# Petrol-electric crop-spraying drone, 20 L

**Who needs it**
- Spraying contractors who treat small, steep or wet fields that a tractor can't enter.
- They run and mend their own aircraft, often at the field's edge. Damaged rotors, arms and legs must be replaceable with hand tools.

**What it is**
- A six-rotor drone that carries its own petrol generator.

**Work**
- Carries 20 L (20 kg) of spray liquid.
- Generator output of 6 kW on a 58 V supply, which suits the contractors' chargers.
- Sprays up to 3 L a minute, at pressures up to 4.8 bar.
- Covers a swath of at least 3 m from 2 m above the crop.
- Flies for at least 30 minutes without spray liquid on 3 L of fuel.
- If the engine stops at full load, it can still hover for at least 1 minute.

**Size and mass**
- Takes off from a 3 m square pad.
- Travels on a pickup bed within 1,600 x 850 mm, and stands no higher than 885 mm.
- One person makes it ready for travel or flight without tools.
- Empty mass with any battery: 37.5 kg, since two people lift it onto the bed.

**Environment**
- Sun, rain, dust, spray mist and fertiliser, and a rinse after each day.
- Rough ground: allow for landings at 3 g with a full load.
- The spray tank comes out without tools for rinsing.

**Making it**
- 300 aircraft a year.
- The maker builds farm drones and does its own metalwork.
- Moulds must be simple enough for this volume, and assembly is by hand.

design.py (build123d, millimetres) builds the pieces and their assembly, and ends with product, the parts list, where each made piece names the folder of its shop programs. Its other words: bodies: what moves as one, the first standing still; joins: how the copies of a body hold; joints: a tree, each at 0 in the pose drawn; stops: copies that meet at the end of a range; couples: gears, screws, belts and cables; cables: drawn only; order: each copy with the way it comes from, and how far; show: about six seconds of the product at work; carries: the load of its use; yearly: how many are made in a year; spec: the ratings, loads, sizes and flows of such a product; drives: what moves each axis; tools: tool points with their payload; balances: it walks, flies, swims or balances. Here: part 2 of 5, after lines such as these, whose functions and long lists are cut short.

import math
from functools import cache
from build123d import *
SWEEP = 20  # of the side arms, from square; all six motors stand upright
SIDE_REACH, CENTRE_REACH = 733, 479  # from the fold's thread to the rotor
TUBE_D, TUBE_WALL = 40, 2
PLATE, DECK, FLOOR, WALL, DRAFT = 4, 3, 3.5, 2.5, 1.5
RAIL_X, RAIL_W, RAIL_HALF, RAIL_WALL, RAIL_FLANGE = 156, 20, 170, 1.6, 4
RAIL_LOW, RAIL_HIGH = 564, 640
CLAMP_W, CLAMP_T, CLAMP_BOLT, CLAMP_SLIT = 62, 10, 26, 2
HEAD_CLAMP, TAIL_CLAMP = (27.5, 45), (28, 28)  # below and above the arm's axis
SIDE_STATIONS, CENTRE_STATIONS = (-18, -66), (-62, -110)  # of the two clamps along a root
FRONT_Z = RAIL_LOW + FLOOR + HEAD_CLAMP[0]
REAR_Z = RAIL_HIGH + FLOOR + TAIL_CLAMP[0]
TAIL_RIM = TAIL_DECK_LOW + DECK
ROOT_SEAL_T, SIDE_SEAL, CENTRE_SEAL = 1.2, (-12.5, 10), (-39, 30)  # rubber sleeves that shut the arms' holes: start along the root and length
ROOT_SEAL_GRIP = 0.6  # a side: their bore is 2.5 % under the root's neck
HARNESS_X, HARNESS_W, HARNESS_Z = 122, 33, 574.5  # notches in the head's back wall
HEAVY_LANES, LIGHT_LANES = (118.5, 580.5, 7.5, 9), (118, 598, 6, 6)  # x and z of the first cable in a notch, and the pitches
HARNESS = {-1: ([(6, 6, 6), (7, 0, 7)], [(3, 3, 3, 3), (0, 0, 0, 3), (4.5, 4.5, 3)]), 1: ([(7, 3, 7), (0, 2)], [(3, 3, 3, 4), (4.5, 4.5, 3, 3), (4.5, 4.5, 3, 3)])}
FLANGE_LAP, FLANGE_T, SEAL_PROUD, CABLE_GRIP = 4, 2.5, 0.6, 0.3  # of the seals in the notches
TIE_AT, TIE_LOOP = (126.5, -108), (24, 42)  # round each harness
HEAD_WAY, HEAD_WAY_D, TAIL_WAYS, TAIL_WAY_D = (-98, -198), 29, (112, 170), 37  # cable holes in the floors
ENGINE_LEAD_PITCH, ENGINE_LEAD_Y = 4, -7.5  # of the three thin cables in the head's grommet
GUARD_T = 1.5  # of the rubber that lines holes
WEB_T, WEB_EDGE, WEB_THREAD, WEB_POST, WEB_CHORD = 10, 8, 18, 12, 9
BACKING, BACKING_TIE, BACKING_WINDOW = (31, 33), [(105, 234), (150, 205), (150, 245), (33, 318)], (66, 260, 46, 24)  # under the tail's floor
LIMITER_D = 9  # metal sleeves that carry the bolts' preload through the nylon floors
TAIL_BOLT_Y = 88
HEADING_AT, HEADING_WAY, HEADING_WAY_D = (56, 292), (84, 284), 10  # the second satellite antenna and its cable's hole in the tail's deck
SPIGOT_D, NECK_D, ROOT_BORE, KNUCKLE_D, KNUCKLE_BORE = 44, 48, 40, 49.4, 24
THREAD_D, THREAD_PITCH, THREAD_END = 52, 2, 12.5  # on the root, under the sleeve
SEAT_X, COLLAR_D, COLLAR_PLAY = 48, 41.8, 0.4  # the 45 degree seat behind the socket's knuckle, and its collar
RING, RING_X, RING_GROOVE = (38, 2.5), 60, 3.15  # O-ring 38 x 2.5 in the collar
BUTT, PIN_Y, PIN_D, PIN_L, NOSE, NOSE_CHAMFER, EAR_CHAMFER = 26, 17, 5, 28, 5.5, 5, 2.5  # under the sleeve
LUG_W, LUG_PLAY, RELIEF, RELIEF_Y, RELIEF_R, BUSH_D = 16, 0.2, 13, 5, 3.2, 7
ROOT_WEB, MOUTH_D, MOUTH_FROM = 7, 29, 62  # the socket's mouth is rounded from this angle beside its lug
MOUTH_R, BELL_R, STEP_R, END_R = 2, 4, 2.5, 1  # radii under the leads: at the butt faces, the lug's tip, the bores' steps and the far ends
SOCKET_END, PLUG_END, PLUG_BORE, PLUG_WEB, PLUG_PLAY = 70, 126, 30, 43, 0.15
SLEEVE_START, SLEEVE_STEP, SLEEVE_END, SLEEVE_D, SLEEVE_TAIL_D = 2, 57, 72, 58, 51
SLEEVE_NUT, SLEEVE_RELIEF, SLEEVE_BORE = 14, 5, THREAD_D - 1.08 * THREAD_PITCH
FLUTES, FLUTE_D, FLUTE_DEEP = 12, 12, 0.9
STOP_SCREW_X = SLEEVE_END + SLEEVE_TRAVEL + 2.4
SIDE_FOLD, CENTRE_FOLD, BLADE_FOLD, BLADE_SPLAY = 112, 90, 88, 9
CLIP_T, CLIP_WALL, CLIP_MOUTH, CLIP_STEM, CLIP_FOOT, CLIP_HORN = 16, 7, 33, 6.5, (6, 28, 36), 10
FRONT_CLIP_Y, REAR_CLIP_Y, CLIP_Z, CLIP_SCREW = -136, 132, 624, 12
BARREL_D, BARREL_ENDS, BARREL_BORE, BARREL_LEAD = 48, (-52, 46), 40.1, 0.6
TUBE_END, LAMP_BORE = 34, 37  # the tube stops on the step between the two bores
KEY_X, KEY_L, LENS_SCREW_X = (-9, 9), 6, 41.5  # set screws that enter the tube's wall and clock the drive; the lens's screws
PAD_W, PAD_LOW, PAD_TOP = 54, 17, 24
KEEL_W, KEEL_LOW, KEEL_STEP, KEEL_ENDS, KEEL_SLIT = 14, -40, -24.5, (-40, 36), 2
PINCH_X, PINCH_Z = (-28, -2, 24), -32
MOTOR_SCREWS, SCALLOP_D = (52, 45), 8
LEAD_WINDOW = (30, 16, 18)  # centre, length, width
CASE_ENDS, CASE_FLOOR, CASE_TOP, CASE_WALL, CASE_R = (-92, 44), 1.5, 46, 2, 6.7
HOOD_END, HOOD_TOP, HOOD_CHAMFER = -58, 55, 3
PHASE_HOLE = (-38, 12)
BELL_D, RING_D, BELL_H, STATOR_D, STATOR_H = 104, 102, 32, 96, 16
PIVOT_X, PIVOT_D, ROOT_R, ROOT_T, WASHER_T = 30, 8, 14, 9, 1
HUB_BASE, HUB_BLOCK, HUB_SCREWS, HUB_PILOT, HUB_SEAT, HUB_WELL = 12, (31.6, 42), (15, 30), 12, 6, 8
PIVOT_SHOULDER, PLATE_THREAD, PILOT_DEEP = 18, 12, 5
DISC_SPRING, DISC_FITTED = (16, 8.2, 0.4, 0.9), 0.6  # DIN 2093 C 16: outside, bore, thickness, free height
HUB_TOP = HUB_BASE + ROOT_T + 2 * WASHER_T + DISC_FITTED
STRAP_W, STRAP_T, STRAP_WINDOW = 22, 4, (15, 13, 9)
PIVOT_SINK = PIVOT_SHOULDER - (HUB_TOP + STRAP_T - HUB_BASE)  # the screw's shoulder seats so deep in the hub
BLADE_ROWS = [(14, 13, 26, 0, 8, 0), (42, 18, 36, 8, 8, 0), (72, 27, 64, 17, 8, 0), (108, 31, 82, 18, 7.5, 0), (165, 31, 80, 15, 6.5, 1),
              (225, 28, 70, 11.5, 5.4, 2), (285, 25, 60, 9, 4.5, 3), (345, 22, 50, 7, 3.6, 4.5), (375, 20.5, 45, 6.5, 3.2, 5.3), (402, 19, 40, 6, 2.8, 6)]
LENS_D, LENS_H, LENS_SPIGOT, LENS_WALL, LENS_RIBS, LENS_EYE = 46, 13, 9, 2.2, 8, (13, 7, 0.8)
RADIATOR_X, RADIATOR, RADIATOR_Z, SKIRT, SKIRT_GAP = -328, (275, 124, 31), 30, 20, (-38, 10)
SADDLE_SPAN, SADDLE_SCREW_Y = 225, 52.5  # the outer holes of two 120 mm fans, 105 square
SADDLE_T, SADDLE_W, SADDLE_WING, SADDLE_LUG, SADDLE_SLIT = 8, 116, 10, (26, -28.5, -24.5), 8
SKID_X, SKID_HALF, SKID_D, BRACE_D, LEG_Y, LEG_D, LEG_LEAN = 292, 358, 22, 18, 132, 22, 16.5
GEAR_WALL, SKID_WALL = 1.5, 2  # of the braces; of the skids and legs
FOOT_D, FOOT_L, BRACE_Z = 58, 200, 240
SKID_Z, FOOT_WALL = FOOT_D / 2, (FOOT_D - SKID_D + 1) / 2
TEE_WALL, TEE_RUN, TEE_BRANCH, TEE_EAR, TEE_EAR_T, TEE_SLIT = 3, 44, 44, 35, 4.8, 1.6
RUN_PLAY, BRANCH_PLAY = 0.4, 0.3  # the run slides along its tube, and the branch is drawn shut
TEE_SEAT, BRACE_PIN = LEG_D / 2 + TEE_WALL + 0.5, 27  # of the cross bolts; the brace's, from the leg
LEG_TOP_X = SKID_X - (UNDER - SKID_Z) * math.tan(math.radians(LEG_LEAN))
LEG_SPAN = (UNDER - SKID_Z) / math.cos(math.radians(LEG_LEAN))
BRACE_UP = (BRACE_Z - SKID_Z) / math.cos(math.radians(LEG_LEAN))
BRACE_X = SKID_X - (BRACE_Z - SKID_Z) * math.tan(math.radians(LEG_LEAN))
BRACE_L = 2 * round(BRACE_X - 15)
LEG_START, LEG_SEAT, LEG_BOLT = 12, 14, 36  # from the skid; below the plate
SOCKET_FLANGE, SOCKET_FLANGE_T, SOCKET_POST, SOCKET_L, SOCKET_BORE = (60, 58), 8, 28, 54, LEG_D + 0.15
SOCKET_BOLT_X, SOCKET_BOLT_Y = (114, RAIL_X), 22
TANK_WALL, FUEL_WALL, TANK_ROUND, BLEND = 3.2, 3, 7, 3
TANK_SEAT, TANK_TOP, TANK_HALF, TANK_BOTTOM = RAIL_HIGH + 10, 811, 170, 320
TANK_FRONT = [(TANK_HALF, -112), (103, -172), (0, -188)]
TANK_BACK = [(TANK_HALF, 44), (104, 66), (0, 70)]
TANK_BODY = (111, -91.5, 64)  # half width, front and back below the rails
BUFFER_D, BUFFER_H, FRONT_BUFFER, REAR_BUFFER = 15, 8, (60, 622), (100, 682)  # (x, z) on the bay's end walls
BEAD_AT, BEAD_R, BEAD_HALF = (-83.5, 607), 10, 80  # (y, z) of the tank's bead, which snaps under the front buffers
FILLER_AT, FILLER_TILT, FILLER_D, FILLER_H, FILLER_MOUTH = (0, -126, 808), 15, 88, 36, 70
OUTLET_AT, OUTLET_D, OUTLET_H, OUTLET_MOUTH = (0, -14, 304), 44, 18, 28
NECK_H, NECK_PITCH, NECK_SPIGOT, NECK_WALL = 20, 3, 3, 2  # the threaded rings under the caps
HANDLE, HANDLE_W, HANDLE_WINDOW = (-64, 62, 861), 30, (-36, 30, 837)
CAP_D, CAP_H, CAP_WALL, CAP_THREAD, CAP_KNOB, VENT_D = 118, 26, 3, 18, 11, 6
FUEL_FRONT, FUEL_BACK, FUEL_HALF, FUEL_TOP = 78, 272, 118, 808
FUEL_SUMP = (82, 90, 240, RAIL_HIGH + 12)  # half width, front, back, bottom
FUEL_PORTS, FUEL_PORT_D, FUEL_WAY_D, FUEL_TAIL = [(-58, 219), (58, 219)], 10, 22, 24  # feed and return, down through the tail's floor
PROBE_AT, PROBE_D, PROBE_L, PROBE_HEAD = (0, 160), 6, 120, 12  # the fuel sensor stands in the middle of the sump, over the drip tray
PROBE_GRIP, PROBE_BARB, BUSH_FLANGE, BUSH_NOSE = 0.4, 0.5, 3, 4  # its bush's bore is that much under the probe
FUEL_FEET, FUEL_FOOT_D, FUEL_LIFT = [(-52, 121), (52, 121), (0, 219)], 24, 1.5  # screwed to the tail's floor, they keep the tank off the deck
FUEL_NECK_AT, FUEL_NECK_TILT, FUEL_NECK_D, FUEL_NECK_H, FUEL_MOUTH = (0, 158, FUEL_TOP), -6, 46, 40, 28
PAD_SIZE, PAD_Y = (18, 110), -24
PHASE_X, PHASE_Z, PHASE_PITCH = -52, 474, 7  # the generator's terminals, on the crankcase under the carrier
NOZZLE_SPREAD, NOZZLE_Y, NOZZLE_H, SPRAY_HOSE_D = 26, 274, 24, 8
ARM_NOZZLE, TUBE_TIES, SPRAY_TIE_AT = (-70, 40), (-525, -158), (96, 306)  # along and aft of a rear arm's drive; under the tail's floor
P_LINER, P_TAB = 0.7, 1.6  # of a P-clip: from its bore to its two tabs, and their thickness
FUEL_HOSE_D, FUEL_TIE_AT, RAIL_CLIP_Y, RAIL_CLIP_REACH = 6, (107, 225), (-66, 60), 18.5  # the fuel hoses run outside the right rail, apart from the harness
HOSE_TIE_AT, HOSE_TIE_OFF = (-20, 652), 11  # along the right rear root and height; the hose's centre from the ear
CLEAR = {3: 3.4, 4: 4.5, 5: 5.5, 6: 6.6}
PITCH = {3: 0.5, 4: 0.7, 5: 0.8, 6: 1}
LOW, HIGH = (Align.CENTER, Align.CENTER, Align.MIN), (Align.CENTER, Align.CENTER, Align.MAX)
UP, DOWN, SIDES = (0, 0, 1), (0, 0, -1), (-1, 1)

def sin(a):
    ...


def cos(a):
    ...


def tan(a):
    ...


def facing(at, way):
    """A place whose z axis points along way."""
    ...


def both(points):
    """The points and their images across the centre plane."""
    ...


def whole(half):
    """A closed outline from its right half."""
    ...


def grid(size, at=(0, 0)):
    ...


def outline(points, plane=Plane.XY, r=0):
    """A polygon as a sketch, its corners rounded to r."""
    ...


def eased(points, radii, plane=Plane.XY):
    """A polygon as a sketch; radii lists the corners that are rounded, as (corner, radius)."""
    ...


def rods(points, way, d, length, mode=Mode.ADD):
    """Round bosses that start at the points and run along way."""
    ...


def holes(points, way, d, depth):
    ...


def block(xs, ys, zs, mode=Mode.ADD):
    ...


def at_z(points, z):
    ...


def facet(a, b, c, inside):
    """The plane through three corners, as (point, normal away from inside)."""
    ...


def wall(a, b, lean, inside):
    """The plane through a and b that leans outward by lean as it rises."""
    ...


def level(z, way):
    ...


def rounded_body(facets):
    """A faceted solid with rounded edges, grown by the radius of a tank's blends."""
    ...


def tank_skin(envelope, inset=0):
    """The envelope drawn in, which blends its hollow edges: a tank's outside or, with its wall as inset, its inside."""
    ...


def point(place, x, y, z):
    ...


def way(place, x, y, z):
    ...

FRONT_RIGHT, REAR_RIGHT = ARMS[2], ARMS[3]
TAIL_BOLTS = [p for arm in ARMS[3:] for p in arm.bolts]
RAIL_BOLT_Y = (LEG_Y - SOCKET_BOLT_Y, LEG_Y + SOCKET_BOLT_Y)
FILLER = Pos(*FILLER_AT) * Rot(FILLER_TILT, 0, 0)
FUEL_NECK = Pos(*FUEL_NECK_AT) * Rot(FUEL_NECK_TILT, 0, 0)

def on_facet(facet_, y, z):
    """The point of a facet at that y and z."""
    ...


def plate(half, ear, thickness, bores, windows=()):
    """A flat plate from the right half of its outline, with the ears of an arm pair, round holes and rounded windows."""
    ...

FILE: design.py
def pipe(d, wall_, length):
    with BuildPart() as tube:
        with BuildSketch():
            Circle(d / 2)
            Circle(d / 2 - wall_, mode=Mode.SUBTRACT)
        extrude(amount=length)
    return tube.part


def post(d, length, screw_d, depth):
    """A round post, tapped at both ends."""
    with BuildPart() as rod:
        Cylinder(d / 2, length, align=LOW)
        chamfer(rod.edges().filter_by(GeomType.CIRCLE), 0.5)
        for z, along in ((0, UP), (length, DOWN)):
            holes([(0, 0, z)], along, screw_d - PITCH[screw_d], depth + 4)
            holes([(0, 0, z)], along, screw_d, depth)
    return rod.part


WEB_H, WEB_BOLTS = sum(TAIL_CLAMP), sorted((*RAIL_BOLT_Y, TAIL_BOLT_Y))
WEB_TAPS = [((y, z, 0), (0, into, 0)) for y in WEB_BOLTS for z, into in ((0, 1), (WEB_H, -1))]


def make_tail_web():
    """Stands on a rail and carries the shear between the tail's floor and deck. Drawn flat: x along the rail, y up."""
    with BuildPart() as web:
        with BuildSketch():
            with Locations(((WEB_BOLTS[0] + WEB_BOLTS[-1]) / 2, WEB_H / 2)):
                RectangleRounded(WEB_BOLTS[-1] - WEB_BOLTS[0] + 2 * WEB_EDGE, WEB_H, 2)
            for a, b in zip(WEB_BOLTS, WEB_BOLTS[1:]):
                with Locations(((a + b) / 2, WEB_H / 2)):
                    RectangleRounded(b - a - WEB_POST, WEB_H - 2 * WEB_CHORD, 4, mode=Mode.SUBTRACT)
        extrude(amount=WEB_T / 2, both=True)
        for at, into in WEB_TAPS:
            holes([at], into, 5 - PITCH[5], WEB_THREAD + 4)
            holes([at], into, 5, WEB_THREAD)
    return web.part


def make_backing_plate():
    """The tail's lower chord: it ties the clamps of the three rear arms together under the plastic floor."""
    middle = sum(SIDE_STATIONS) / 2
    ear = [point(REAR_RIGHT.root, middle + i * BACKING[0], j * BACKING[1], 0)[:2] for i, j in ((-1, -1), (1, -1), (1, 1), (-1, 1))]
    return plate(BACKING_TIE, ear, DECK, [(CLEAR[5], TAIL_BOLTS)], both([BACKING_WINDOW]))


def make_limiter():  # its knurl is not drawn
    return pipe(LIMITER_D + 0.04, (LIMITER_D + 0.04 - CLEAR[5]) / 2, FLOOR)


def grommet(d, thick=FLOOR):
    """Lines a cable hole in a floor; its flange lies on z = 0, and its barb catches under the floor."""
    r = d / 2
    with BuildPart() as ring:
        revolve(outline([(r - GUARD_T, -thick - 2), (r - 0.5, -thick - 2), (r + 0.8, -thick), (r + 0.1, -thick), (r + 0.2, 0), (r + 2.5, 0), (r + 2.5, GUARD_T), (r - GUARD_T, GUARD_T)], Plane.XZ), Axis.Z)
    return ring.part


def make_head_grommet():
    """Its membrane is pierced for the generator's phases and the engine's three cables."""
    with BuildPart() as shut:
        add(grommet(HEAD_WAY_D))
        rods([(0, 0, 0)], UP, HEAD_WAY_D, GUARD_T)
        for pitch, y, d in ((PHASE_PITCH, 0, 6), (ENGINE_LEAD_PITCH, ENGINE_LEAD_Y, 3)):
            holes([(n * pitch, y, 0) for n in (-1, 0, 1)], UP, d - CABLE_GRIP, GUARD_T)
    return shut.part


def make_tail_grommet():
    return grommet(TAIL_WAY_D)


def make_deck_grommet():
    return grommet(HEADING_WAY_D, DECK)


def lane_at(lanes, column, row):
    """Where a cable passes the right notch, (x, z)."""
    x, z, across, up = lanes
    return x + column * across, z + row * up


def harness_seal(side):
    """Fills a notch in the head's back wall and grips each cable. Its flange is bonded to the wall's outside at z = 0, and the deck presses on its top edge."""
    high = RAIL_HIGH - HARNESS_Z
    low, top = HARNESS_W / 2, HARNESS_W / 2 + high * tan(DRAFT)
    with BuildPart() as seal:
        extrude(outline(whole([(low, 0), (top, high + SEAL_PROUD)])), amount=-WALL)
        extrude(outline(whole([(low + FLANGE_LAP, -FLANGE_LAP), (top + FLANGE_LAP, high + SEAL_PROUD)]), r=2), amount=FLANGE_T)
        for lanes, rows in zip((HEAVY_LANES, LIGHT_LANES), HARNESS[side]):
            for row, sizes in enumerate(rows):
                for (x, z), d in ((lane_at(lanes, column, row), d) for column, d in enumerate(sizes) if d):
                    holes([(side * (HARNESS_X - x), z - HARNESS_Z, -WALL)], UP, d - CABLE_GRIP, WALL + FLANGE_T)
    return seal.part


def make_left_harness_seal():
    return harness_seal(-1)


def make_right_harness_seal():
    return harness_seal(1)


def root_seal(length):
    """Its outside as it sits, and its bore as it is before it is stretched on."""
    return pipe(NECK_D + 2 * ROOT_SEAL_T, ROOT_SEAL_T + ROOT_SEAL_GRIP, length)


def make_side_root_seal():
    return root_seal(SIDE_SEAL[1])


def make_centre_root_seal():
    return root_seal(CENTRE_SEAL[1])


def make_harness_tie():
    """A cable tie through its base; it takes the pull off the board's plugs."""
    with BuildPart() as tie:
        with BuildSketch(Plane.XZ):
            with Locations((0, 4 + TIE_LOOP[1] / 2)):
                RectangleRounded(TIE_LOOP[0] + 2.4, TIE_LOOP[1] + 2.4, 5.2)
                RectangleRounded(*TIE_LOOP, 4, mode=Mode.SUBTRACT)
        extrude(amount=2.4, both=True)
        Box(10, 10, 3.5, align=LOW)
    return tie.part


def hose_tie(d):
    """A cable tie through its base; the hose passes along y."""
    centre = HOSE_TIE_OFF + (d - HOSE_D) / 2
    with BuildPart() as tie:
        rods([(0, -2.4, centre)], (0, 1, 0), d + 2.4, 4.8)
        Box(12, 12, centre - d / 2 - 0.5, align=LOW)
        holes([(0, -2.4, centre)], (0, 1, 0), d, 4.8)
    return tie.part


def make_hose_tie():
    return hose_tie(HOSE_D)


def make_spray_tie():
    return hose_tie(SPRAY_HOSE_D)


def make_tube_tie():
    """A cable tie round an arm's tube, which runs along z, and the spray hose on its +x side."""
    with BuildPart() as tie:
        with BuildSketch():
            for grow, mode in ((1.2, Mode.ADD), (0, Mode.SUBTRACT)):
                big, small, apart = TUBE_D / 2 + grow, SPRAY_HOSE_D / 2 + grow, (TUBE_D + SPRAY_HOSE_D) / 2
                turn = math.degrees(math.acos((big - small) / apart))
                strand = [(x + r * cos(turn), r * sin(turn)) for x, r in ((0, big), (apart, small))]
                Circle(big, mode=mode)
                with Locations((apart, 0)):
                    Circle(small, mode=mode)
                add(outline(strand + [(x, -y) for x, y in reversed(strand)]), mode=mode)
        extrude(amount=2.4, both=True)
    return tie.part


def p_clip(d, wide, reach, screw_d):
    """A rubber-lined band round a line parallel to the x axis. Its two tabs lie together on z = 0, where the screw passes at the origin; drawn as one."""
    centre = (-wide / 2, -reach, -d / 2 - P_LINER)
    with BuildPart() as clip:
        rods([centre], (1, 0, 0), d + 2 * (P_LINER + P_TAB), wide)
        block((-wide / 2, wide / 2), (-reach, 0), (0, P_TAB))
        Cylinder(wide / 2, P_TAB, align=LOW)
        holes([centre], (1, 0, 0), d, wide)
        holes([(0, 0, 0)], UP, CLEAR[screw_d], P_TAB)
    return clip.part


def make_nozzle_clip():
    return p_clip(TUBE_D, 15, ARM_NOZZLE[1], 6)


def make_rail_clip():
    return p_clip(2 * FUEL_HOSE_D, 12, RAIL_CLIP_REACH, 4)


def make_tank_buffer():
    with BuildPart() as buffer:
        Cylinder(BUFFER_D / 2, BUFFER_H, align=LOW)
        fillet(buffer.edges().sort_by(Axis.Z)[-1], 2)
        Cylinder(2, 10, align=HIGH)
    return buffer.part


def make_tank_pad():
    with BuildPart() as pad:
        with BuildSketch():
            RectangleRounded(*PAD_SIZE, 3)
        extrude(amount=TANK_SEAT - RAIL_HIGH)
    return pad.part


# ---------------------------------------------------------------- fold
def root_profile(stations):
    """The root's turned outside, (x, radius), from the spigot's end to the ears' tips."""
    start, shoulder, tip = stations[1] - CLAMP_T / 2 - 1, stations[0] + CLAMP_T / 2, BUTT + NOSE
    s, n, t, k = (SPIGOT_D - 0.04) / 2, NECK_D / 2, THREAD_D / 2, KNUCKLE_D / 2
    return [(start, s - 0.8), (start + 0.8, s), (shoulder, s), (shoulder, n), (n - t, n), (0, t), (THREAD_END - t + k, t), (THREAD_END, k),
            (tip - EAR_CHAMFER, k), (tip, k - EAR_CHAMFER)]


def fold_root(stations, cross):
    """The fixed half of the fold: a fork. Each edge of its bore is rounded for the leads."""
    profile = root_profile(stations)
    start, tip, way_r = profile[0][0], profile[-1][0], KNUCKLE_BORE / 2
    bore = [(tip, MOUTH_D / 2), (BUTT, MOUTH_D / 2), (BUTT, way_r), (ROOT_WEB, way_r), (ROOT_WEB, ROOT_BORE / 2), (start, ROOT_BORE / 2)]
    with BuildPart() as root:
        revolve(eased(profile + bore, [(bore[2], MOUTH_R), (bore[3], STEP_R), (bore[5], END_R)]), Axis.X)
        block((BUTT, tip), (-THREAD_D, PIN_Y - NOSE), (-THREAD_D, THREAD_D), Mode.SUBTRACT)
        block((BUTT - RELIEF, tip), (0, THREAD_D), (-(LUG_W + LUG_PLAY) / 2, (LUG_W + LUG_PLAY) / 2), Mode.SUBTRACT)
        holes([(BUTT, PIN_Y, -THREAD_D)], UP, PIN_D - 0.02, 2 * THREAD_D)
        holes([Vector(sum(stations) / 2, 0, 0) - Vector(cross) * SPIGOT_D], cross, CLEAR[5], 2 * SPIGOT_D)
    return root.part


def make_side_root():
    return fold_root(SIDE_STATIONS, UP)


def make_centre_root():
    return fold_root(CENTRE_STATIONS, (0, 1, 0))


def seat(d):
    """The point of the socket's seat, (x, radius), at that diameter."""
    return SEAT_X + (KNUCKLE_D - d) / 2, d / 2


def socket_profile():
    tip, k, c, p = BUTT - NOSE, KNUCKLE_D / 2, COLLAR_D / 2, (TUBE_D - PLUG_PLAY) / 2 - TUBE_WALL
    return [(tip, k - NOSE_CHAMFER), (tip + NOSE_CHAMFER, k), seat(KNUCKLE_D), seat(COLLAR_D), (SOCKET_END - 0.8, c), (SOCKET_END, c - 0.8), (SOCKET_END, p),
            (PLUG_END - 1, p), (PLUG_END, p - 1)]


def make_fold_socket():
    """The moving half: a lug on a plug that is bonded into the tube. The leads bend over the lug's bell mouth."""
    tip = BUTT - NOSE
    bore = [(PLUG_END, PLUG_BORE / 2), (PLUG_WEB, PLUG_BORE / 2), (PLUG_WEB, KNUCKLE_BORE / 2), (tip, KNUCKLE_BORE / 2)]
    with BuildPart() as socket:
        revolve(eased(socket_profile() + bore, [(bore[0], END_R), (bore[2], STEP_R), (bore[3], BELL_R)]), Axis.X)
        revolve(outline([(RING_X, RING[0] / 2), (RING_X + RING_GROOVE, RING[0] / 2), (RING_X + RING_GROOVE, COLLAR_D), (RING_X, COLLAR_D)]), Axis.X, mode=Mode.SUBTRACT)
        block((tip, BUTT), (-THREAD_D, RELIEF_Y), (-THREAD_D, THREAD_D), Mode.SUBTRACT)
        for s in SIDES:  # room for the fork's ears
            with BuildSketch(Plane.YZ.offset(tip)):
                with Locations((RELIEF_Y + 15, s * (LUG_W / 2 + 15))):
                    RectangleRounded(30, 30, RELIEF_R)
            extrude(amount=NOSE + RELIEF, mode=Mode.SUBTRACT)
            block((tip, BUTT), (0, THREAD_D), (s * LUG_W / 2, s * THREAD_D), Mode.SUBTRACT)
        with BuildSketch(Plane.XY.rotated((MOUTH_FROM, 0, 0))):  # the butt face's mouth
            with Locations((BUTT + MOUTH_R, KNUCKLE_BORE / 2 + MOUTH_R)):
                Rectangle(2 * MOUTH_R, 2 * MOUTH_R, align=(Align.MAX, Align.MAX))
                Circle(MOUTH_R, mode=Mode.SUBTRACT)
        revolve(axis=Axis.X, revolution_arc=360 - 2 * MOUTH_FROM, mode=Mode.SUBTRACT)
        holes([(BUTT, PIN_Y, -LUG_W)], UP, BUSH_D, 2 * LUG_W)
        holes([(STOP_SCREW_X, 0, -TUBE_D)], UP, 3, 2 * TUBE_D)
    return socket.part


def sleeve_profile():
    r, tail = SLEEVE_D / 2, SLEEVE_TAIL_D / 2
    return [(SLEEVE_START, r - 0.6), (SLEEVE_START + 0.6, r), (SLEEVE_STEP - 3.5, r), (SLEEVE_STEP, tail), (SLEEVE_END - 1.2, tail), (SLEEVE_END, tail - 1.2)]


def sleeve_bore():
    """Behind the thread and its relief: the bore over the hinge, the seat, and the tail on the socket's O-ring."""
    tail = COLLAR_D + COLLAR_PLAY
    return [(SLEEVE_NUT + SLEEVE_RELIEF, SLEEVE_BORE / 2), seat(SLEEVE_BORE), seat(tail), (SLEEVE_END, tail / 2)]


def make_sleeve_ring():  # its drag keeps the sleeve from shaking loose
    with BuildPart() as ring:
        Torus(sum(RING) / 2, RING[1] / 2)
    return ring.part


def make_lock_sleeve():
    """A union nut: it screws onto the root, and its seat centres the socket and draws the butt faces shut. Six turns free it, and it slides back along the tube."""
    bore = [*sleeve_bore()[::-1], (SLEEVE_NUT + SLEEVE_RELIEF, THREAD_D / 2), (SLEEVE_START, THREAD_D / 2)]
    with BuildPart() as sleeve:
        revolve(outline(sleeve_profile() + bore), Axis.X)
        with BuildSketch(Plane.YZ):
            with PolarLocations((SLEEVE_D + FLUTE_D) / 2 - FLUTE_DEEP, FLUTES):
                Circle(FLUTE_D / 2)
        extrude(amount=SLEEVE_STEP, mode=Mode.SUBTRACT)
    return sleeve.part


def arm_tube(reach, cross):
    """Drilled in one jig for the socket's screws and the drive's set screws, and notched for the leads."""
    with BuildPart() as tube:
        rods([(SOCKET_END, 0, 0)], (1, 0, 0), TUBE_D, reach + TUBE_END - SOCKET_END)
        holes([(SOCKET_END, 0, 0)], (1, 0, 0), TUBE_D - 2 * TUBE_WALL, reach)
        holes([Vector(STOP_SCREW_X, 0, 0) - Vector(cross) * TUBE_D], cross, 3.2, 2 * TUBE_D)
        holes([(reach + x, -TUBE_D, 0) for x in KEY_X], (0, 1, 0), 4.1, 2 * TUBE_D)
        extrude(Pos(reach, 0, 0) * lead_window(), amount=TUBE_D, mode=Mode.SUBTRACT)
    return tube.part


def make_side_tube():
    return arm_tube(SIDE_REACH, UP)


def make_centre_tube():
    return arm_tube(CENTRE_REACH, (0, 1, 0))


def folded_x(arm, y):
    """How far from the centre plane a folded side arm passes y."""
    px, py, _ = point(arm.fold, BUTT, PIN_Y, 0)
    past = SIDE_FOLD - SWEEP - 90
    return abs(px) + PIN_Y / cos(past) - abs(y - py) * tan(past)


def arm_clip(arm, y, z, drilled):
    """A C of polyurethane, Shore 64 D, that snaps over the folded arm and lets go at about 35 N. Drawn flat: x out from the rail's face, y up from its screws."""
    cx, cy, inner = folded_x(arm, y) - RAIL_X - RAIL_W / 2, z - CLIP_Z, TUBE_D / 2 + 0.1
    thick, high, wide = CLIP_FOOT
    with BuildPart() as clip:
        with BuildSketch():
            Polygon((1, 2 - high / 2), (thick, 2 - high / 2), (cx - 8, cy - 9), (cx - 8, cy + 9), (thick, high / 2 - 2), (1, high / 2 - 2), align=None)
            with Locations((cx, cy)):
                Circle(inner + 1, mode=Mode.SUBTRACT)
        extrude(amount=CLIP_STEM / 2, both=True, taper=1)
        with BuildSketch():
            with Locations((cx, cy)):
                Circle(inner + CLIP_WALL)
                Circle(inner, mode=Mode.SUBTRACT)
                lip = math.sqrt(inner ** 2 - (CLIP_MOUTH / 2) ** 2)
                Polygon((0, 0), (lip, -CLIP_MOUTH / 2), (lip + 20, -CLIP_MOUTH / 2 - 8), (lip + 20, CLIP_MOUTH / 2 + 8), (lip, CLIP_MOUTH / 2), align=None, mode=Mode.SUBTRACT)
        extrude(amount=CLIP_T / 2, both=True, taper=1)
        with BuildSketch():
            for s in SIDES:  # horns that lead the tube in
                with Locations((cx + lip + CLIP_HORN / 2, cy + s * (CLIP_MOUTH + CLIP_HORN) / 2)):
                    SlotCenterToCenter(CLIP_HORN, CLIP_WALL - 1, rotation=s * 15)
        extrude(amount=CLIP_T / 2, both=True, taper=1)
        with BuildSketch(Plane.YZ):
            RectangleRounded(high, wide, 5)
        extrude(amount=thick)
        if drilled:
            holes([(0, 0, s * CLIP_SCREW) for s in SIDES], (1, 0, 0), CLEAR[4], thick)
    return clip.part


def make_front_clip(drilled=True):
    return arm_clip(REAR_RIGHT, FRONT_CLIP_Y, REAR_Z, drilled)


def make_rear_clip(drilled=True):
    return arm_clip(FRONT_RIGHT, REAR_CLIP_Y, FRONT_Z, drilled)


# ---------------------------------------------------------------- drive
def barrel_section():
    with BuildSketch(Plane.YZ.offset(BARREL_ENDS[0])) as shape:
        Circle(BARREL_D / 2 - 0.01)
        with Locations((0, (PAD_LOW + PAD_TOP) / 2)):
            RectangleRounded(PAD_W, PAD_TOP - PAD_LOW, 1)
        with Locations((0, KEEL_LOW / 2)):
            RectangleRounded(KEEL_W, -KEEL_LOW, 2)
    return shape.sketch


def lead_window():
    with BuildSketch() as shape:
        with Locations((LEAD_WINDOW[0], 0)):
            RectangleRounded(*LEAD_WINDOW[1:], 4.2)
    return shape.sketch

def make_drive_clamp():
    with BuildPart() as clamp:
        extrude(barrel_section(), amount=BARREL_ENDS[1] - BARREL_ENDS[0])
        holes([(BARREL_ENDS[0], 0, 0)], (1, 0, 0), LAMP_BORE, BARREL_ENDS[1] - BARREL_ENDS[0])
        holes([(BARREL_ENDS[0], 0, 0)], (1, 0, 0), BARREL_BORE, TUBE_END - BARREL_ENDS[0])
        chamfer(clamp.edges().filter_by(GeomType.CIRCLE).filter_by(lambda e: abs(e.radius - BARREL_BORE / 2) < 0.01).sort_by(Axis.X)[0], BARREL_LEAD)
        block(BARREL_ENDS, (-KEEL_SLIT / 2, KEEL_SLIT / 2), (KEEL_LOW, 0), Mode.SUBTRACT)
        for ends in zip(BARREL_ENDS, KEEL_ENDS):
            block(ends, (-KEEL_W, KEEL_W), (KEEL_LOW, KEEL_STEP), Mode.SUBTRACT)
        holes(at_z(grid(MOTOR_SCREWS), PAD_LOW), DOWN, SCALLOP_D, 50)
        holes(at_z(grid(MOTOR_SCREWS), PAD_LOW), UP, CLEAR[4], 20)
        holes([(x, 0, PINCH_Z) for x in PINCH_X], (0, 1, 0), CLEAR[4], KEEL_W)
        holes([(x, 0, PINCH_Z) for x in PINCH_X], (0, -1, 0), 4, KEEL_W)
        holes([(x, -BARREL_D, 0) for x in KEY_X], (0, 1, 0), 4, 2 * BARREL_D)
        holes([(LENS_SCREW_X, -BARREL_D, 0)], (0, 1, 0), 3, 2 * BARREL_D)
        extrude(lead_window(), amount=PAD_TOP, mode=Mode.SUBTRACT)
    return clamp.part


def case_plan(ends, inset=0):
    with BuildSketch() as shape:
        with Locations((sum(ends) / 2, 0)):
            RectangleRounded(ends[1] - ends[0] - 2 * inset, PAD_W - 2 * inset, CASE_R - inset)
    return shape.sketch


CASE_LOW = PAD_TOP + CASE_FLOOR
HOOD_ENDS = (CASE_ENDS[0], HOOD_END)


def make_controller_case():
    """Open below; the controller is potted into it, and its capacitors stand in the hood."""
    with BuildPart() as case:
        extrude(Pos(0, 0, CASE_LOW) * case_plan(CASE_ENDS), amount=CASE_TOP - CASE_LOW)
        extrude(Pos(0, 0, CASE_TOP) * case_plan(HOOD_ENDS), amount=HOOD_TOP - CASE_TOP)
        chamfer(case.faces().sort_by(Axis.Z)[-1].edges(), HOOD_CHAMFER)
        with BuildSketch(Plane.XY.offset(CASE_LOW)) as pocket:
            add(case_plan(CASE_ENDS, CASE_WALL))
            with GridLocations(*MOTOR_SCREWS, 2, 2):
                Circle(4.5, mode=Mode.SUBTRACT)
            fillet([v for v in pocket.vertices() if abs(abs(v.X) - MOTOR_SCREWS[0] / 2) < 5], 4.2)
        extrude(amount=CASE_TOP - CASE_WALL - CASE_LOW, mode=Mode.SUBTRACT)
        extrude(Pos(0, 0, CASE_LOW) * case_plan(HOOD_ENDS, CASE_WALL), amount=HOOD_TOP - HOOD_CHAMFER - CASE_LOW, mode=Mode.SUBTRACT)
        holes(at_z(grid(MOTOR_SCREWS), CASE_LOW), UP, CLEAR[4], 30)
        holes([(PHASE_HOLE[0], 0, CASE_LOW)], UP, PHASE_HOLE[1], 30)
    return case.part


def make_case_floor():
    with BuildPart() as floor:
        with BuildSketch():
            add(case_plan(CASE_ENDS))
            with GridLocations(*MOTOR_SCREWS, 2, 2):
                Circle(CLEAR[4] / 2, mode=Mode.SUBTRACT)
            add(lead_window(), mode=Mode.SUBTRACT)
        extrude(amount=CASE_FLOOR)
    return floor.part


def make_controller():  # its power stage lies against the case's roof
    roof = CASE_TOP - CASE_WALL
    with BuildPart() as board:
        block((-86, 16), (-16, 16), (roof - 4.6, roof - 3))
        with Locations((-8, 0, roof)):
            with GridLocations(8, 14, 6, 2):
                Box(6, 10, 3, align=HIGH)
        with Locations((-14, 0, roof - 4.6)):
            Box(10, 10, 1.5, align=HIGH)
        rods([(x, y, roof - 3) for x in (-80.5, -68) for y in (-9, 9)], UP, 11, 11)
        holes([(PHASE_HOLE[0], 0, CASE_LOW)], UP, PHASE_HOLE[1], 30)
    return board.part


LENS_HOLES = [(0, s * LAMP_BORE / 2, LENS_SCREW_X - BARREL_ENDS[1]) for s in SIDES]


def make_lamp_lens(drilled=True):
    r, inner = LENS_D / 2, LAMP_BORE / 2 - 0.1
    with BuildPart() as lens:
        revolve(outline([(inner - 0.15, -LENS_SPIGOT), (inner, 0), (inner + 0.1, 5.5), (r - LENS_WALL - 0.1, 2.8), (r - LENS_WALL, 0), (r, 0), (r - 0.1, 3.5), (r - 7, LENS_H), (0, LENS_H),
                         (0, LENS_H - LENS_WALL), (r - 8.2, LENS_H - LENS_WALL), (inner - LENS_WALL - 0.2, 8), (inner - LENS_WALL, -LENS_SPIGOT)], Plane.XZ), Axis.Z)
        with BuildPart():  # ribs
            with BuildSketch(Plane.XY.offset(3)):
                with PolarLocations(r - 4, LENS_RIBS, 180 / LENS_RIBS):
                    Rectangle(9, LENS_WALL)
            extrude(amount=LENS_H - 3, taper=2)
            revolve(outline([(r - 0.5, 3), (r - 0.8, 9), (r - 4, LENS_H - 0.5), (r - 7.5, LENS_H - 0.5)], Plane.XZ), Axis.Z, mode=Mode.INTERSECT)
        with BuildSketch(Plane.XY.offset(LENS_H)):  # the ring on its face
            Circle(LENS_EYE[0] / 2)
            Circle(LENS_EYE[1] / 2, mode=Mode.SUBTRACT)
        extrude(amount=LENS_EYE[2], taper=20)
        for at, s in zip(LENS_HOLES, SIDES) if drilled else ():
            holes([at], (0, -s, 0), 3.2, 2 * LENS_WALL)
    return lens.part


def make_lamp():
    with BuildPart() as lamp:
        Cylinder(LAMP_BORE / 2 - LENS_WALL - 0.3, 1.6, align=LOW)
        with Locations((0, 0, 1.6)):
            with PolarLocations(9, 6):
                Box(5, 5, 4, align=LOW)
    return lamp.part


# The motor stands on z = 0. Its shaft runs in two 6901 bearings
BEARING, BEARING_Z, MOTOR_POST = (12, 24, 6), (3.5, 18), 32


def make_motor_base():
    with BuildPart() as base:
        Cylinder(45, 3, align=LOW)
        Cylinder(MOTOR_POST / 2, BEARING_Z[1] + BEARING[2], align=LOW)
        rods(at_z(grid(MOTOR_SCREWS), 0), UP, 9, 7)
        holes(at_z(grid(MOTOR_SCREWS), 0), UP, 4, 7)
        with PolarLocations(-PHASE_HOLE[0] - 3, 4):
            Cylinder(8.5, 6, mode=Mode.SUBTRACT)
        holes([(0, 0, 0)], UP, BEARING[1] - 3, 30)
        holes([(0, 0, 0)], UP, BEARING[1], BEARING_Z[0] + BEARING[2])
        holes([(0, 0, BEARING_Z[1])], UP, BEARING[1], BEARING[2])
    return base.part


def make_motor_stator():
    with BuildPart() as stator:
        with BuildSketch(Plane.XY.offset(8.5)):
            Circle(STATOR_D / 2)
            Circle(MOTOR_POST / 2, mode=Mode.SUBTRACT)
            with PolarLocations(STATOR_D / 2 - 5, 36):
                Rectangle(14, 1.6, mode=Mode.SUBTRACT)
            with PolarLocations(25, 6):
                Circle(6.5, mode=Mode.SUBTRACT)
        extrude(amount=STATOR_H)
    return stator.part


def make_magnet_ring():
    with BuildPart() as ring:
        with BuildSketch(Plane.XY.offset(7)):
            Circle(RING_D / 2)
            Circle(STATOR_D / 2 + 0.4, mode=Mode.SUBTRACT)
        extrude(amount=BELL_H - 14)
    return ring.part


def make_motor_bell():
    r, low = BELL_D / 2, BELL_H - 7
    with BuildPart() as bell:
        revolve(outline([(0, 1), (8, 1), (8, BEARING_Z[0]), (6, BEARING_Z[0]), (6, low), (22, low), (24, BELL_H - 2), (r - 3.6, BELL_H - 2), (r - 3.6, low), (r, low),
                         (r, BELL_H - 1), (r - 1, BELL_H), (HUB_PILOT / 2, BELL_H), (HUB_PILOT / 2, BELL_H + 4), (0, BELL_H + 4)], Plane.XZ), Axis.Z)
        with Locations((0, 0, low + 3)):
            with PolarLocations(r - 2, 20):
                Box(8, 7, 3.6, mode=Mode.SUBTRACT)
        holes(at_z(grid(HUB_SCREWS), BELL_H), DOWN, 4, 7)
    return bell.part


def make_bearing_outer():
    return pipe(BEARING[1], 3.9, BEARING[2])


def make_bearing_inner():
    return pipe(BEARING[0] + 4, 2, BEARING[2])


def hub_block():
    with BuildSketch() as shape:
        RectangleRounded(*HUB_BLOCK, 4)
    return shape.sketch


def make_hub():
    """The block between the blades stops them at a right angle; the pivot screws are tightened on their shoulders, which take the blades' pull."""
    with BuildPart() as hub:
        with BuildSketch() as shape:
            SlotCenterToCenter(2 * PIVOT_X, STRAP_W + 2)
            add(hub_block())
            fillet([v for v in shape.vertices() if abs(abs(v.Y) - STRAP_W / 2 - 1) < 0.01 and abs(v.X) < PIVOT_X - 1], 4.2)
        extrude(amount=HUB_BASE)
        extrude(hub_block(), amount=HUB_TOP)
        holes([(0, 0, 0)], UP, HUB_PILOT + 0.02, PILOT_DEEP)
        holes([(0, 0, 0)], UP, 6 - PITCH[6], HUB_TOP)
        holes([(0, 0, HUB_TOP)], DOWN, 6, PLATE_THREAD)
        holes([(s * PIVOT_X, 0, 0) for s in SIDES], UP, 6, HUB_BASE)
        holes([(s * PIVOT_X, 0, HUB_BASE) for s in SIDES], DOWN, PIVOT_D + 0.02, PIVOT_SINK)
        holes(at_z(grid(HUB_SCREWS), 0), UP, CLEAR[4], HUB_TOP)
        holes(at_z(grid(HUB_SCREWS), HUB_SEAT), UP, HUB_WELL, HUB_TOP)
    return hub.part


def make_hub_plate():
    with BuildPart() as top:
        with BuildSketch():
            SlotCenterToCenter(2 * PIVOT_X, STRAP_W)
            Circle(CLEAR[6] / 2, mode=Mode.SUBTRACT)
            with GridLocations(2 * PIVOT_X, 0, 2, 1):
                Circle(PIVOT_D / 2 + 0.05, mode=Mode.SUBTRACT)
            with GridLocations(2 * STRAP_WINDOW[0], 0, 2, 1):
                RectangleRounded(*STRAP_WINDOW[1:], 3, mode=Mode.SUBTRACT)
        extrude(amount=STRAP_T)
    return top.part


def aerofoil(x, lead, chord, twist, thick, rise, spin):
    """A blade's section at x; its leading edge lies toward +y if spin is 1."""
    def spot(f, t):
        u, v = lead - f * chord, t * thick
        return spin * (u * cos(twist) - v * sin(twist)), ROOT_T / 2 + rise + u * sin(twist) + v * cos(twist)
    back = [(1, -0.3), (0.7, 0.2), (0.35, 0.5), (0.1, 0.3), (0, -0.2), (0.1, -0.45), (0.35, -0.46), (0.7, -0.38), (1, -0.44)]
    with BuildSketch(Plane.YZ.offset(x)) as shape:
        with BuildLine():
            skin = Spline(*(spot(f, t) for f, t in back))
            Line(skin @ 1, skin @ 0)
        make_face()
    return shape.sketch


def blade(spin):
    with BuildPart() as foil:
        loft([aerofoil(*row, spin) for row in BLADE_ROWS])
        Cylinder(ROOT_R, ROOT_T, align=LOW)
        block((0, ROOT_R + 2), (-ROOT_R, ROOT_R), (0, ROOT_T))
        for x, w, h in ((ROOT_R + 2, 2 * ROOT_R, ROOT_T), (40, ROOT_R, 2)):  # the root runs out into the foil
            with BuildSketch(Plane.YZ.offset(x)):
                with Locations((0, ROOT_T / 2)):
                    Rectangle(w, h)
        loft()
        holes([(0, 0, 0)], UP, PIVOT_D + 0.1, ROOT_T)
    return foil.part


def make_clockwise_blade():
    return blade(-1)


def make_anticlockwise_blade():
    return blade(1)


def make_pivot_screw():
    shoulder = PIVOT_SHOULDER
    with BuildPart() as screw:
        revolve(outline([(0, -8), (2.5, -8), (3, -7.5), (3, 0), (PIVOT_D / 2, 0), (PIVOT_D / 2, shoulder), (6.5, shoulder), (6.5, shoulder + 2), (4.5, shoulder + 3.5), (0, shoulder + 3.5)], Plane.XZ), Axis.Z)
        with BuildSketch(Plane.XY.offset(shoulder + 3.5)):
            RegularPolygon(2, 6, major_radius=False)
        extrude(amount=-3, mode=Mode.SUBTRACT)
    return screw.part


def make_blade_spring():  # drawn at its free height; it presses with 140 N and sets the blade's friction
    outer, bore, t, high = DISC_SPRING
    with BuildPart() as disc:
        revolve(outline([(outer / 2, 0), (outer / 2, t), (bore / 2, high), (bore / 2, high - t)], Plane.XZ), Axis.Z)
    return disc.part


def make_blade_washer():
    return pipe(STRAP_W, (STRAP_W - PIVOT_D - 0.4) / 2, WASHER_T)


# ---------------------------------------------------------------- cooling
RADIATOR_BARB = (46, -21, 22)  # to the side, up, length
HOSE_D = 13


def union_nuts(tips, out):
    """Compression nuts that hold a coolant hose on each barb."""
    rods([Vector(tip) - Vector(out) * 4 for tip in tips], out, HOSE_D + 3, 9)
    holes(tips, out, HOSE_D, 5)


def make_radiator():
    length, width, high = RADIATOR
    with BuildPart() as radiator:
        Box(length, width, high, align=LOW)
        fillet(radiator.edges().filter_by(Axis.Y), 3)
        for z in (0, high):
            block((16 - length / 2, length / 2 - 22), (10 - width / 2, width / 2 - 10), (z - 2, z + 2), Mode.SUBTRACT)
        block((-32, 26), (6 - width / 2, width / 2 - 6), (high - 2, high), Mode.SUBTRACT)  # the lips are notched between the two fans' seats
        with Locations((-3, 0, 0)):  # air ways between the tubes
            with GridLocations(0, 8, 1, 13):
                Box(length - 44, 2.5, 3 * high, mode=Mode.SUBTRACT)
        for x in (13 - length / 2, length / 2 - 19):  # seams of the end tanks
            block((x - 0.5, x + 0.5), (-width / 2, width / 2), (high - 0.6, high), Mode.SUBTRACT)
        plug = (length / 2 - 10, 0, high)  # the loop is filled and bled at its two highest points
        rods([plug], UP, 13, 1.5)
        with BuildSketch(Plane(plug).offset(1.5)):
            RegularPolygon(3, 6, major_radius=False)
        extrude(amount=-4, mode=Mode.SUBTRACT)
        rods(at_z(grid((SADDLE_SPAN, 2 * SADDLE_SCREW_Y)), 0), UP, 12, 12)
        holes(at_z(grid((SADDLE_SPAN, 2 * SADDLE_SCREW_Y)), 0), UP, 4, 9)
        for s in SIDES:
            for ends in zip((3 - length / 2, length / 2 - 3), SKIRT_GAP):  # skirts, parted for the arm's clip
                block(ends, (s * (width / 2 - 2), s * width / 2), (-SKIRT, 0))
            block((-length / 2, 14 - length / 2), (s * (RADIATOR_BARB[0] - 11), s * width / 2), (RADIATOR_BARB[1] - 10, 4))
            holes([(x, s * width / 2, high / 2) for x in (-92, 0, 92)], (0, -s, 0), 14, 1.2)
            rods([(-length / 2, s * RADIATOR_BARB[0], RADIATOR_BARB[1])], (-1, 0, 0), 15, 6)
            rods([(-length / 2, s * RADIATOR_BARB[0], RADIATOR_BARB[1])], (-1, 0, 0), 9, RADIATOR_BARB[2])
            union_nuts([(-length / 2 - RADIATOR_BARB[2], s * RADIATOR_BARB[0], RADIATOR_BARB[1])], (-1, 0, 0))
    return radiator.part


def make_saddle():
    """Clamps the tube and carries the radiator. Drawn flat, y up."""
    wide, low, screw = SADDLE_LUG
    with BuildPart() as saddle:
        with BuildSketch() as shape:
            Circle(BARREL_D / 2 - 0.5)
            with Locations((0, RADIATOR_Z - SADDLE_WING / 2)):
                Rectangle(SADDLE_W, SADDLE_WING)
            with Locations((0, low / 2)):
                Rectangle(wide, -low)
            fillet([v for v in shape.vertices() if low + 1 < v.Y < RADIATOR_Z - 1 and abs(v.X) < BARREL_D / 2], 3.2)
            Circle(BARREL_BORE / 2, mode=Mode.SUBTRACT)
            with Locations((0, low)):
                Rectangle(SADDLE_SLIT, -2 * low, mode=Mode.SUBTRACT)
        extrude(amount=SADDLE_T / 2, both=True)
        holes([(s * SADDLE_SCREW_Y, RADIATOR_Z, 0) for s in SIDES], (0, -1, 0), CLEAR[4], SADDLE_WING)
        holes([(0, screw, 0)], (1, 0, 0), CLEAR[3], wide)
        holes([(0, screw, 0)], (-1, 0, 0), 3, wide)
    return saddle.part


# ---------------------------------------------------------------- landing gear
LEG_L = round(LEG_SPAN - LEG_SEAT - LEG_START)
LEG_END = LEG_START + LEG_L
LEG_HOLES = (BRACE_UP - LEG_START, LEG_SPAN - LEG_BOLT - LEG_START)


def make_leg():
    with BuildPart() as leg:
        add(pipe(LEG_D, SKID_WALL, LEG_L))
        holes([(0, -LEG_D, z) for z in LEG_HOLES], (0, 1, 0), CLEAR[4], 2 * LEG_D)
    return leg.part


def make_skid():
    with BuildPart() as skid:
        add(pipe(SKID_D, SKID_WALL, 2 * SKID_HALF))
        holes([(-SKID_D, 0, SKID_HALF + s * LEG_Y) for s in SIDES], (1, 0, 0), CLEAR[4], 2 * SKID_D)
    return skid.part


BRACE_HOLES = [BRACE_L / 2 + s * (BRACE_X - BRACE_PIN) for s in SIDES]


def make_brace():
    with BuildPart() as brace:
        add(pipe(BRACE_D, GEAR_WALL, BRACE_L))
        holes([(0, -BRACE_D, z) for z in BRACE_HOLES], (0, 1, 0), CLEAR[4], 2 * BRACE_D)
    return brace.part


def make_foot():
    return pipe(FOOT_D, FOOT_WALL, FOOT_L)


def make_skid_plug():  # its ribs, which fold over in the tube, are drawn as a plain shank
    with BuildPart() as plug:
        Cylinder(SKID_D / 2 - 0.6, 3, align=LOW)
        Cylinder(SKID_D / 2 - SKID_WALL + 0.02, 12, align=HIGH)
        holes([(0, 0, -12)], UP, 10, 11)
    return plug.part


def tee_ear(branch_d, angle):
    """Where the pinch screw crosses the branch's slit."""
    return point(Rot(0, 0, angle), TEE_EAR, branch_d / 2 + TEE_WALL + 5, 0)


def tee_seats(run_d, branch_d, angle, beyond=0):
    """The run's seat along x, and the branch's seat with its slit and the shoulder on which a leg stands."""
    with BuildPart() as run:
        rods([(-TEE_RUN / 2 - beyond, 0, 0)], (1, 0, 0), run_d + RUN_PLAY, TEE_RUN + 2 * beyond)
    with BuildPart() as branch:
        with Locations(Rot(0, 0, angle)):
            rods([(4, 0, 0)], (1, 0, 0), branch_d - 5, LEG_START)
            rods([(LEG_START, 0, 0)], (1, 0, 0), branch_d + BRANCH_PLAY, TEE_BRANCH - LEG_START + beyond)
            block((22, TEE_BRANCH + beyond), (0, branch_d / 2 + 16), (-TEE_SLIT / 2, TEE_SLIT / 2))
    return run.part, branch.part


def tee(run_d, branch_d, angle, bolts=(0,)):
    """The branch, at angle to the run, is a slit collar; cross bolts stand so far along it."""
    along, ear = Vector(cos(angle), sin(angle), 0), tee_ear(branch_d, angle)
    crossings = [along * far for far in bolts]
    with BuildPart() as body:
        rods([(-TEE_RUN / 2, 0, 0)], (1, 0, 0), run_d + 2 * TEE_WALL, TEE_RUN)
        rods([along * 3], along, branch_d + 2 * TEE_WALL, TEE_BRANCH - 3)
        for s in SIDES:
            with BuildSketch():
                SlotCenterPoint((Vector(ear) + along * TEE_EAR) / 2, ear, 11)
            extrude(amount=s * TEE_EAR_T, taper=2)
            with Locations(*(facing(p, (0, 0, s)) for p in crossings)):
                Cone(5.8, 5.2, TEE_SEAT, align=LOW)
        for seat in tee_seats(run_d, branch_d, angle):
            add(seat, mode=Mode.SUBTRACT)
        with Locations(*(facing(p, (0, 0, s)) for p in (ear, *crossings) for s in SIDES)):
            Cone(CLEAR[4] / 2, CLEAR[4] / 2 + 0.25, TEE_SEAT, align=LOW, mode=Mode.SUBTRACT)
    return body.part


SKID_TEE, BRACE_TEE = (SKID_D, LEG_D, 90), (LEG_D, BRACE_D, 90 - LEG_LEAN)


def make_skid_tee():
    return tee(*SKID_TEE)


def make_brace_tee():
    return tee(*BRACE_TEE, (0, BRACE_PIN))


SOCKET_HOLES = [(x - LEG_TOP_X, s * SOCKET_BOLT_Y) for x in SOCKET_BOLT_X for s in SIDES]
DOWN_LEG = Vector(sin(LEG_LEAN), 0, -cos(LEG_LEAN))


def socket_side():
    """The socket seen along y: its flange, and the post that leans out under it."""
    with BuildSketch(Plane.XZ) as side:
        with Locations((DOWN_LEG.X * SOCKET_L / 2, DOWN_LEG.Z * SOCKET_L / 2)):
            Rectangle(SOCKET_POST, SOCKET_L, rotation=LEG_LEAN)
        Rectangle(SOCKET_FLANGE[0], 2 * SOCKET_FLANGE_T)
        fillet([v for v in side.vertices() if abs(v.Y + SOCKET_FLANGE_T) < 0.01 and abs(v.X) < SOCKET_POST], 6.2)
        split(bisect_by=Plane.XZ, keep=Keep.TOP)
    return side.sketch


def make_leg_socket():
    """Hangs from z = 0; the leg leaves it down and toward +x."""
    with BuildPart() as socket:
        extrude(socket_side(), amount=SOCKET_POST / 2, both=True)
        Box(*SOCKET_FLANGE, SOCKET_FLANGE_T, align=HIGH)
        holes([DOWN_LEG * (LEG_SPAN - LEG_END)], DOWN_LEG, SOCKET_BORE, SOCKET_L)
        holes([DOWN_LEG * LEG_BOLT - Vector(0, SOCKET_POST, 0)], (0, 1, 0), CLEAR[4], 2 * SOCKET_POST)
        holes(at_z(SOCKET_HOLES[:2], 0), DOWN, 5, SOCKET_FLANGE_T)
        holes(at_z(SOCKET_HOLES[2:], 0), DOWN, CLEAR[5], SOCKET_FLANGE_T)
    return socket.part


# ---------------------------------------------------------------- tanks
IN_TANK, IN_FUEL = (0, -40, 720), (0, 160, 740)


def plan_walls(plan, z, lean, inside):
    return [wall((*a, z), (*b, z), lean, inside) for a, b in zip(plan, plan[1:])]


def flank(a, b, inside):
    """A facet along y through two points (x, z)."""
    return facet((a[0], 0, a[1]), (b[0], 0, b[1]), (a[0], 1, a[1]), inside)


TANK_FLANK = flank((158, 722), (103, 783), IN_TANK)
TANK_HEAD = [*plan_walls(TANK_FRONT, TANK_SEAT, 0, IN_TANK), *plan_walls(TANK_BACK, TANK_SEAT, 0, IN_TANK), level(TANK_SEAT, DOWN), level(TANK_TOP, UP),
             (Vector(TANK_HALF, 0, 0), Vector(1, 0, 0)), flank((TANK_HALF, 702), (158, 722), IN_TANK), TANK_FLANK,
             facet((*TANK_FRONT[2], 796), (*TANK_FRONT[1], 783), (82, -55, TANK_TOP), IN_TANK),
             facet((*TANK_BACK[2], 800), (*TANK_BACK[1], 784), (70, 30, TANK_TOP), IN_TANK)]
TANK_ENDS = [*plan_walls([(0, TANK_BODY[1]), (TANK_BODY[0], TANK_BODY[1] + 2)], TANK_SEAT, 0, (0, 0, 500)),
             *plan_walls([(0, TANK_BODY[2]), (TANK_BODY[0], TANK_BODY[2] - 2)], TANK_SEAT, 0, (0, 0, 500))]
TANK_SUMP = [*TANK_ENDS, level(TANK_SEAT + 30, UP), (Vector(TANK_BODY[0], 0, 0), Vector(1, 0, 0)), level(OUTLET_AT[2], DOWN),
             flank((TANK_BODY[0], TANK_BOTTOM), (30, OUTLET_AT[2]), (0, 0, 500))]
TANK_PLUG = [*TANK_ENDS, level(TANK_SEAT + 30, UP), (Vector(RAIL_X - RAIL_W / 2 - 2, 0, 0), Vector(1, 0, 0)), level(608, DOWN),
             flank((RAIL_X - RAIL_W / 2 - 2, RAIL_HIGH), (TANK_BODY[0], 614), (0, 0, 650))]
TANK_PANEL, PANEL_DEEP = [(-124, 733), (18, 733), (6, 782), (-52, 782)], 3  # the sunk panel on each flank, (y, z)


@cache
def spray_envelope():
    side = Plane(TANK_FLANK[0], x_dir=(0, 1, 0), z_dir=TANK_FLANK[1])
    corners = [tuple(side.to_local_coords(Vector(on_facet(TANK_FLANK, y, z))))[:2] for y, z in TANK_PANEL]
    with BuildPart() as body:
        for facets in (TANK_HEAD, TANK_SUMP, TANK_PLUG):
            add(rounded_body(facets))
        with BuildPart(mode=Mode.SUBTRACT):
            extrude(outline(corners, side.offset(BLEND - PANEL_DEEP), 5), amount=2 * PANEL_DEEP, taper=-52)
            mirror(about=Plane.YZ)
        with BuildPart() as handle:
            front, back, top = HANDLE
            with BuildSketch(Plane.YZ):
                with Locations(((front + back) / 2, top - 45)):
                    RectangleRounded(back - front + 2 * BLEND, 90 + 2 * BLEND, 18 + BLEND)
                front, back, top = HANDLE_WINDOW
                with Locations(((front + back) / 2, (top + TANK_TOP - 2) / 2)):
                    RectangleRounded(back - front - 2 * BLEND, top - TANK_TOP + 2 - 2 * BLEND, 9 - BLEND, mode=Mode.SUBTRACT)
            extrude(amount=HANDLE_W / 2 + BLEND, both=True)
            fillet(handle.faces().filter_by(Axis.X).edges(), TANK_ROUND + BLEND)
        with BuildPart() as bead:
            rods([(-BEAD_HALF - BLEND, *BEAD_AT)], (1, 0, 0), 2 * (BEAD_R + BLEND), 2 * (BEAD_HALF + BLEND))
            fillet(bead.edges().filter_by(GeomType.CIRCLE), TANK_ROUND + BLEND)
        rods([point(FILLER, 0, 0, -24)], way(FILLER, *UP), FILLER_D + 2 * BLEND, FILLER_H - NECK_H + 24 + BLEND)
    return body.part


def make_spray_tank():
    with BuildPart() as tank:
        add(tank_skin(spray_envelope()))
        add(tank_skin(spray_envelope(), TANK_WALL), mode=Mode.SUBTRACT)
        holes([point(FILLER, 0, 0, FILLER_H - NECK_H)], way(FILLER, *DOWN), FILLER_MOUTH, 2 * TANK_WALL)
        holes([OUTLET_AT], UP, OUTLET_MOUTH, 2 * TANK_WALL)
    return tank.part


FUEL_PLAN = [(0, FUEL_FRONT), (FUEL_HALF, FUEL_FRONT + 2), (FUEL_HALF, 208), (56, FUEL_BACK - 4), (0, FUEL_BACK - 2)]
FUEL_HEAD = [*plan_walls(FUEL_PLAN, TAIL_RIM, 0, IN_FUEL), level(TAIL_RIM + FUEL_LIFT, DOWN), level(FUEL_TOP, UP),
             flank((FUEL_HALF, 710), (100, 760), IN_FUEL), flank((100, 760), (66, FUEL_TOP), IN_FUEL),
             facet((0, FUEL_SUMP[2] + 8, TAIL_RIM), (1, FUEL_SUMP[2] + 8, TAIL_RIM), (0, FUEL_BACK, TAIL_RIM + 22), IN_FUEL),
             facet((0, FUEL_BACK, 760), (60, FUEL_BACK - 6, 758), (0, 200, FUEL_TOP + 2), IN_FUEL)]
FUEL_WELL = [*plan_walls([(0, FUEL_SUMP[1]), (FUEL_SUMP[0], FUEL_SUMP[1] + 1.5), (FUEL_SUMP[0], FUEL_SUMP[2] - 1.5), (0, FUEL_SUMP[2])], TAIL_RIM, 0, IN_FUEL),
             level(FUEL_SUMP[3], DOWN), level(TAIL_RIM + 25, UP)]


@cache
def fuel_envelope():
    with BuildPart() as body:
        for facets in (FUEL_HEAD, FUEL_WELL):
            add(rounded_body(facets))
        rods([point(FUEL_NECK, 0, 0, -15)], way(FUEL_NECK, *UP), FUEL_NECK_D + 2 * BLEND, FUEL_NECK_H - NECK_H + 15 + BLEND)
    return body.part


def make_fuel_tank():
    with BuildPart() as tank:
        add(tank_skin(fuel_envelope()))
        add(tank_skin(fuel_envelope(), FUEL_WALL), mode=Mode.SUBTRACT)
        holes([point(FUEL_NECK, 0, 0, FUEL_NECK_H - NECK_H)], way(FUEL_NECK, *DOWN), FUEL_MOUTH, 2 * FUEL_WALL)
        holes(at_z([*FUEL_PORTS, PROBE_AT], FUEL_SUMP[3]), UP, FUEL_PORT_D, 2 * FUEL_WALL)
    return tank.part


FUEL_FOOT_H = FUEL_SUMP[3] - RAIL_HIGH - FLOOR


def make_fuel_foot():
    with BuildPart() as foot:
        Cylinder(FUEL_FOOT_D / 2, FUEL_FOOT_H, align=LOW)
        holes([(0, 0, 0)], UP, 5, FUEL_FOOT_H - 1)
    return foot.part


def tank_bush(bore):
    """Half section of a rubber bush in the fuel tank's floor, from its flange over its bead to its bore."""
    r = FUEL_PORT_D / 2 + 0.4
    return [(8, -BUSH_FLANGE), (8, 0), (r, 0), (r, FUEL_WALL), (r + 0.6, FUEL_WALL + 0.5), (r - 1.4, FUEL_WALL + BUSH_NOSE), (bore / 2, FUEL_WALL + BUSH_NOSE)]


def make_fuel_fitting():
    """A rubber bush, spread in the tank's floor by its stem; the bead inside holds it, and the hose plugs in from below."""
    with BuildPart() as fitting:
        revolve(outline([(3, -FUEL_TAIL), (6, -FUEL_TAIL), (6, -BUSH_FLANGE), *tank_bush(4), (2, 10 - FUEL_TAIL), (3, 10 - FUEL_TAIL)], Plane.XZ), Axis.Z)
    return fitting.part


def make_sensor_bush():
    bore = PROBE_D - PROBE_GRIP
    with BuildPart() as bush:
        revolve(outline([(bore / 2, -BUSH_FLANGE), *tank_bush(bore)], Plane.XZ), Axis.Z)
    return bush.part


def make_fuel_sensor():
    """A capacitive probe that spreads its bush and is kept by a barb above it; its cable plugs into its head from below."""
    r, barb = PROBE_D / 2, FUEL_WALL + BUSH_NOSE
    with BuildPart() as sensor:
        revolve(outline([(0, -PROBE_HEAD), (6, -PROBE_HEAD), (6, -BUSH_FLANGE), (r, -BUSH_FLANGE), (r, barb), (r + PROBE_BARB, barb), (r, barb + 3),
                         (r, PROBE_L), (0, PROBE_L)], Plane.XZ), Axis.Z)
    return sensor.part


FILLER_RING, FUEL_RING, OUTLET_RING = (FILLER_D, NECK_H, FILLER_MOUTH), (FUEL_NECK_D, NECK_H, FUEL_MOUTH), (OUTLET_D, OUTLET_H, OUTLET_MOUTH)


def neck_profile(d, high, mouth):
    """A neck's outside, (z, radius), from its spigot to its lip."""
    spigot = mouth / 2 - 0.05
    return [(-NECK_SPIGOT, spigot - 0.5), (0.5 - NECK_SPIGOT, spigot), (0, spigot), (0, d / 2), (high, d / 2)]


def neck(d, high, mouth):
    """A threaded ring that is spin-welded into a tank's mouth."""
    bore = mouth / 2 - NECK_WALL
    with BuildPart() as ring:
        revolve(outline([*((r, z) for z, r in neck_profile(d, high, mouth)), (bore, high), (bore, -NECK_SPIGOT)], Plane.XZ), Axis.Z)
    return ring.part


def make_filler_neck():
    return neck(*FILLER_RING)


def make_fuel_neck():
    return neck(*FUEL_RING)


def make_outlet_neck():
    return neck(*OUTLET_RING)


CAP_FLAT = CAP_D / 2 * cos(15)
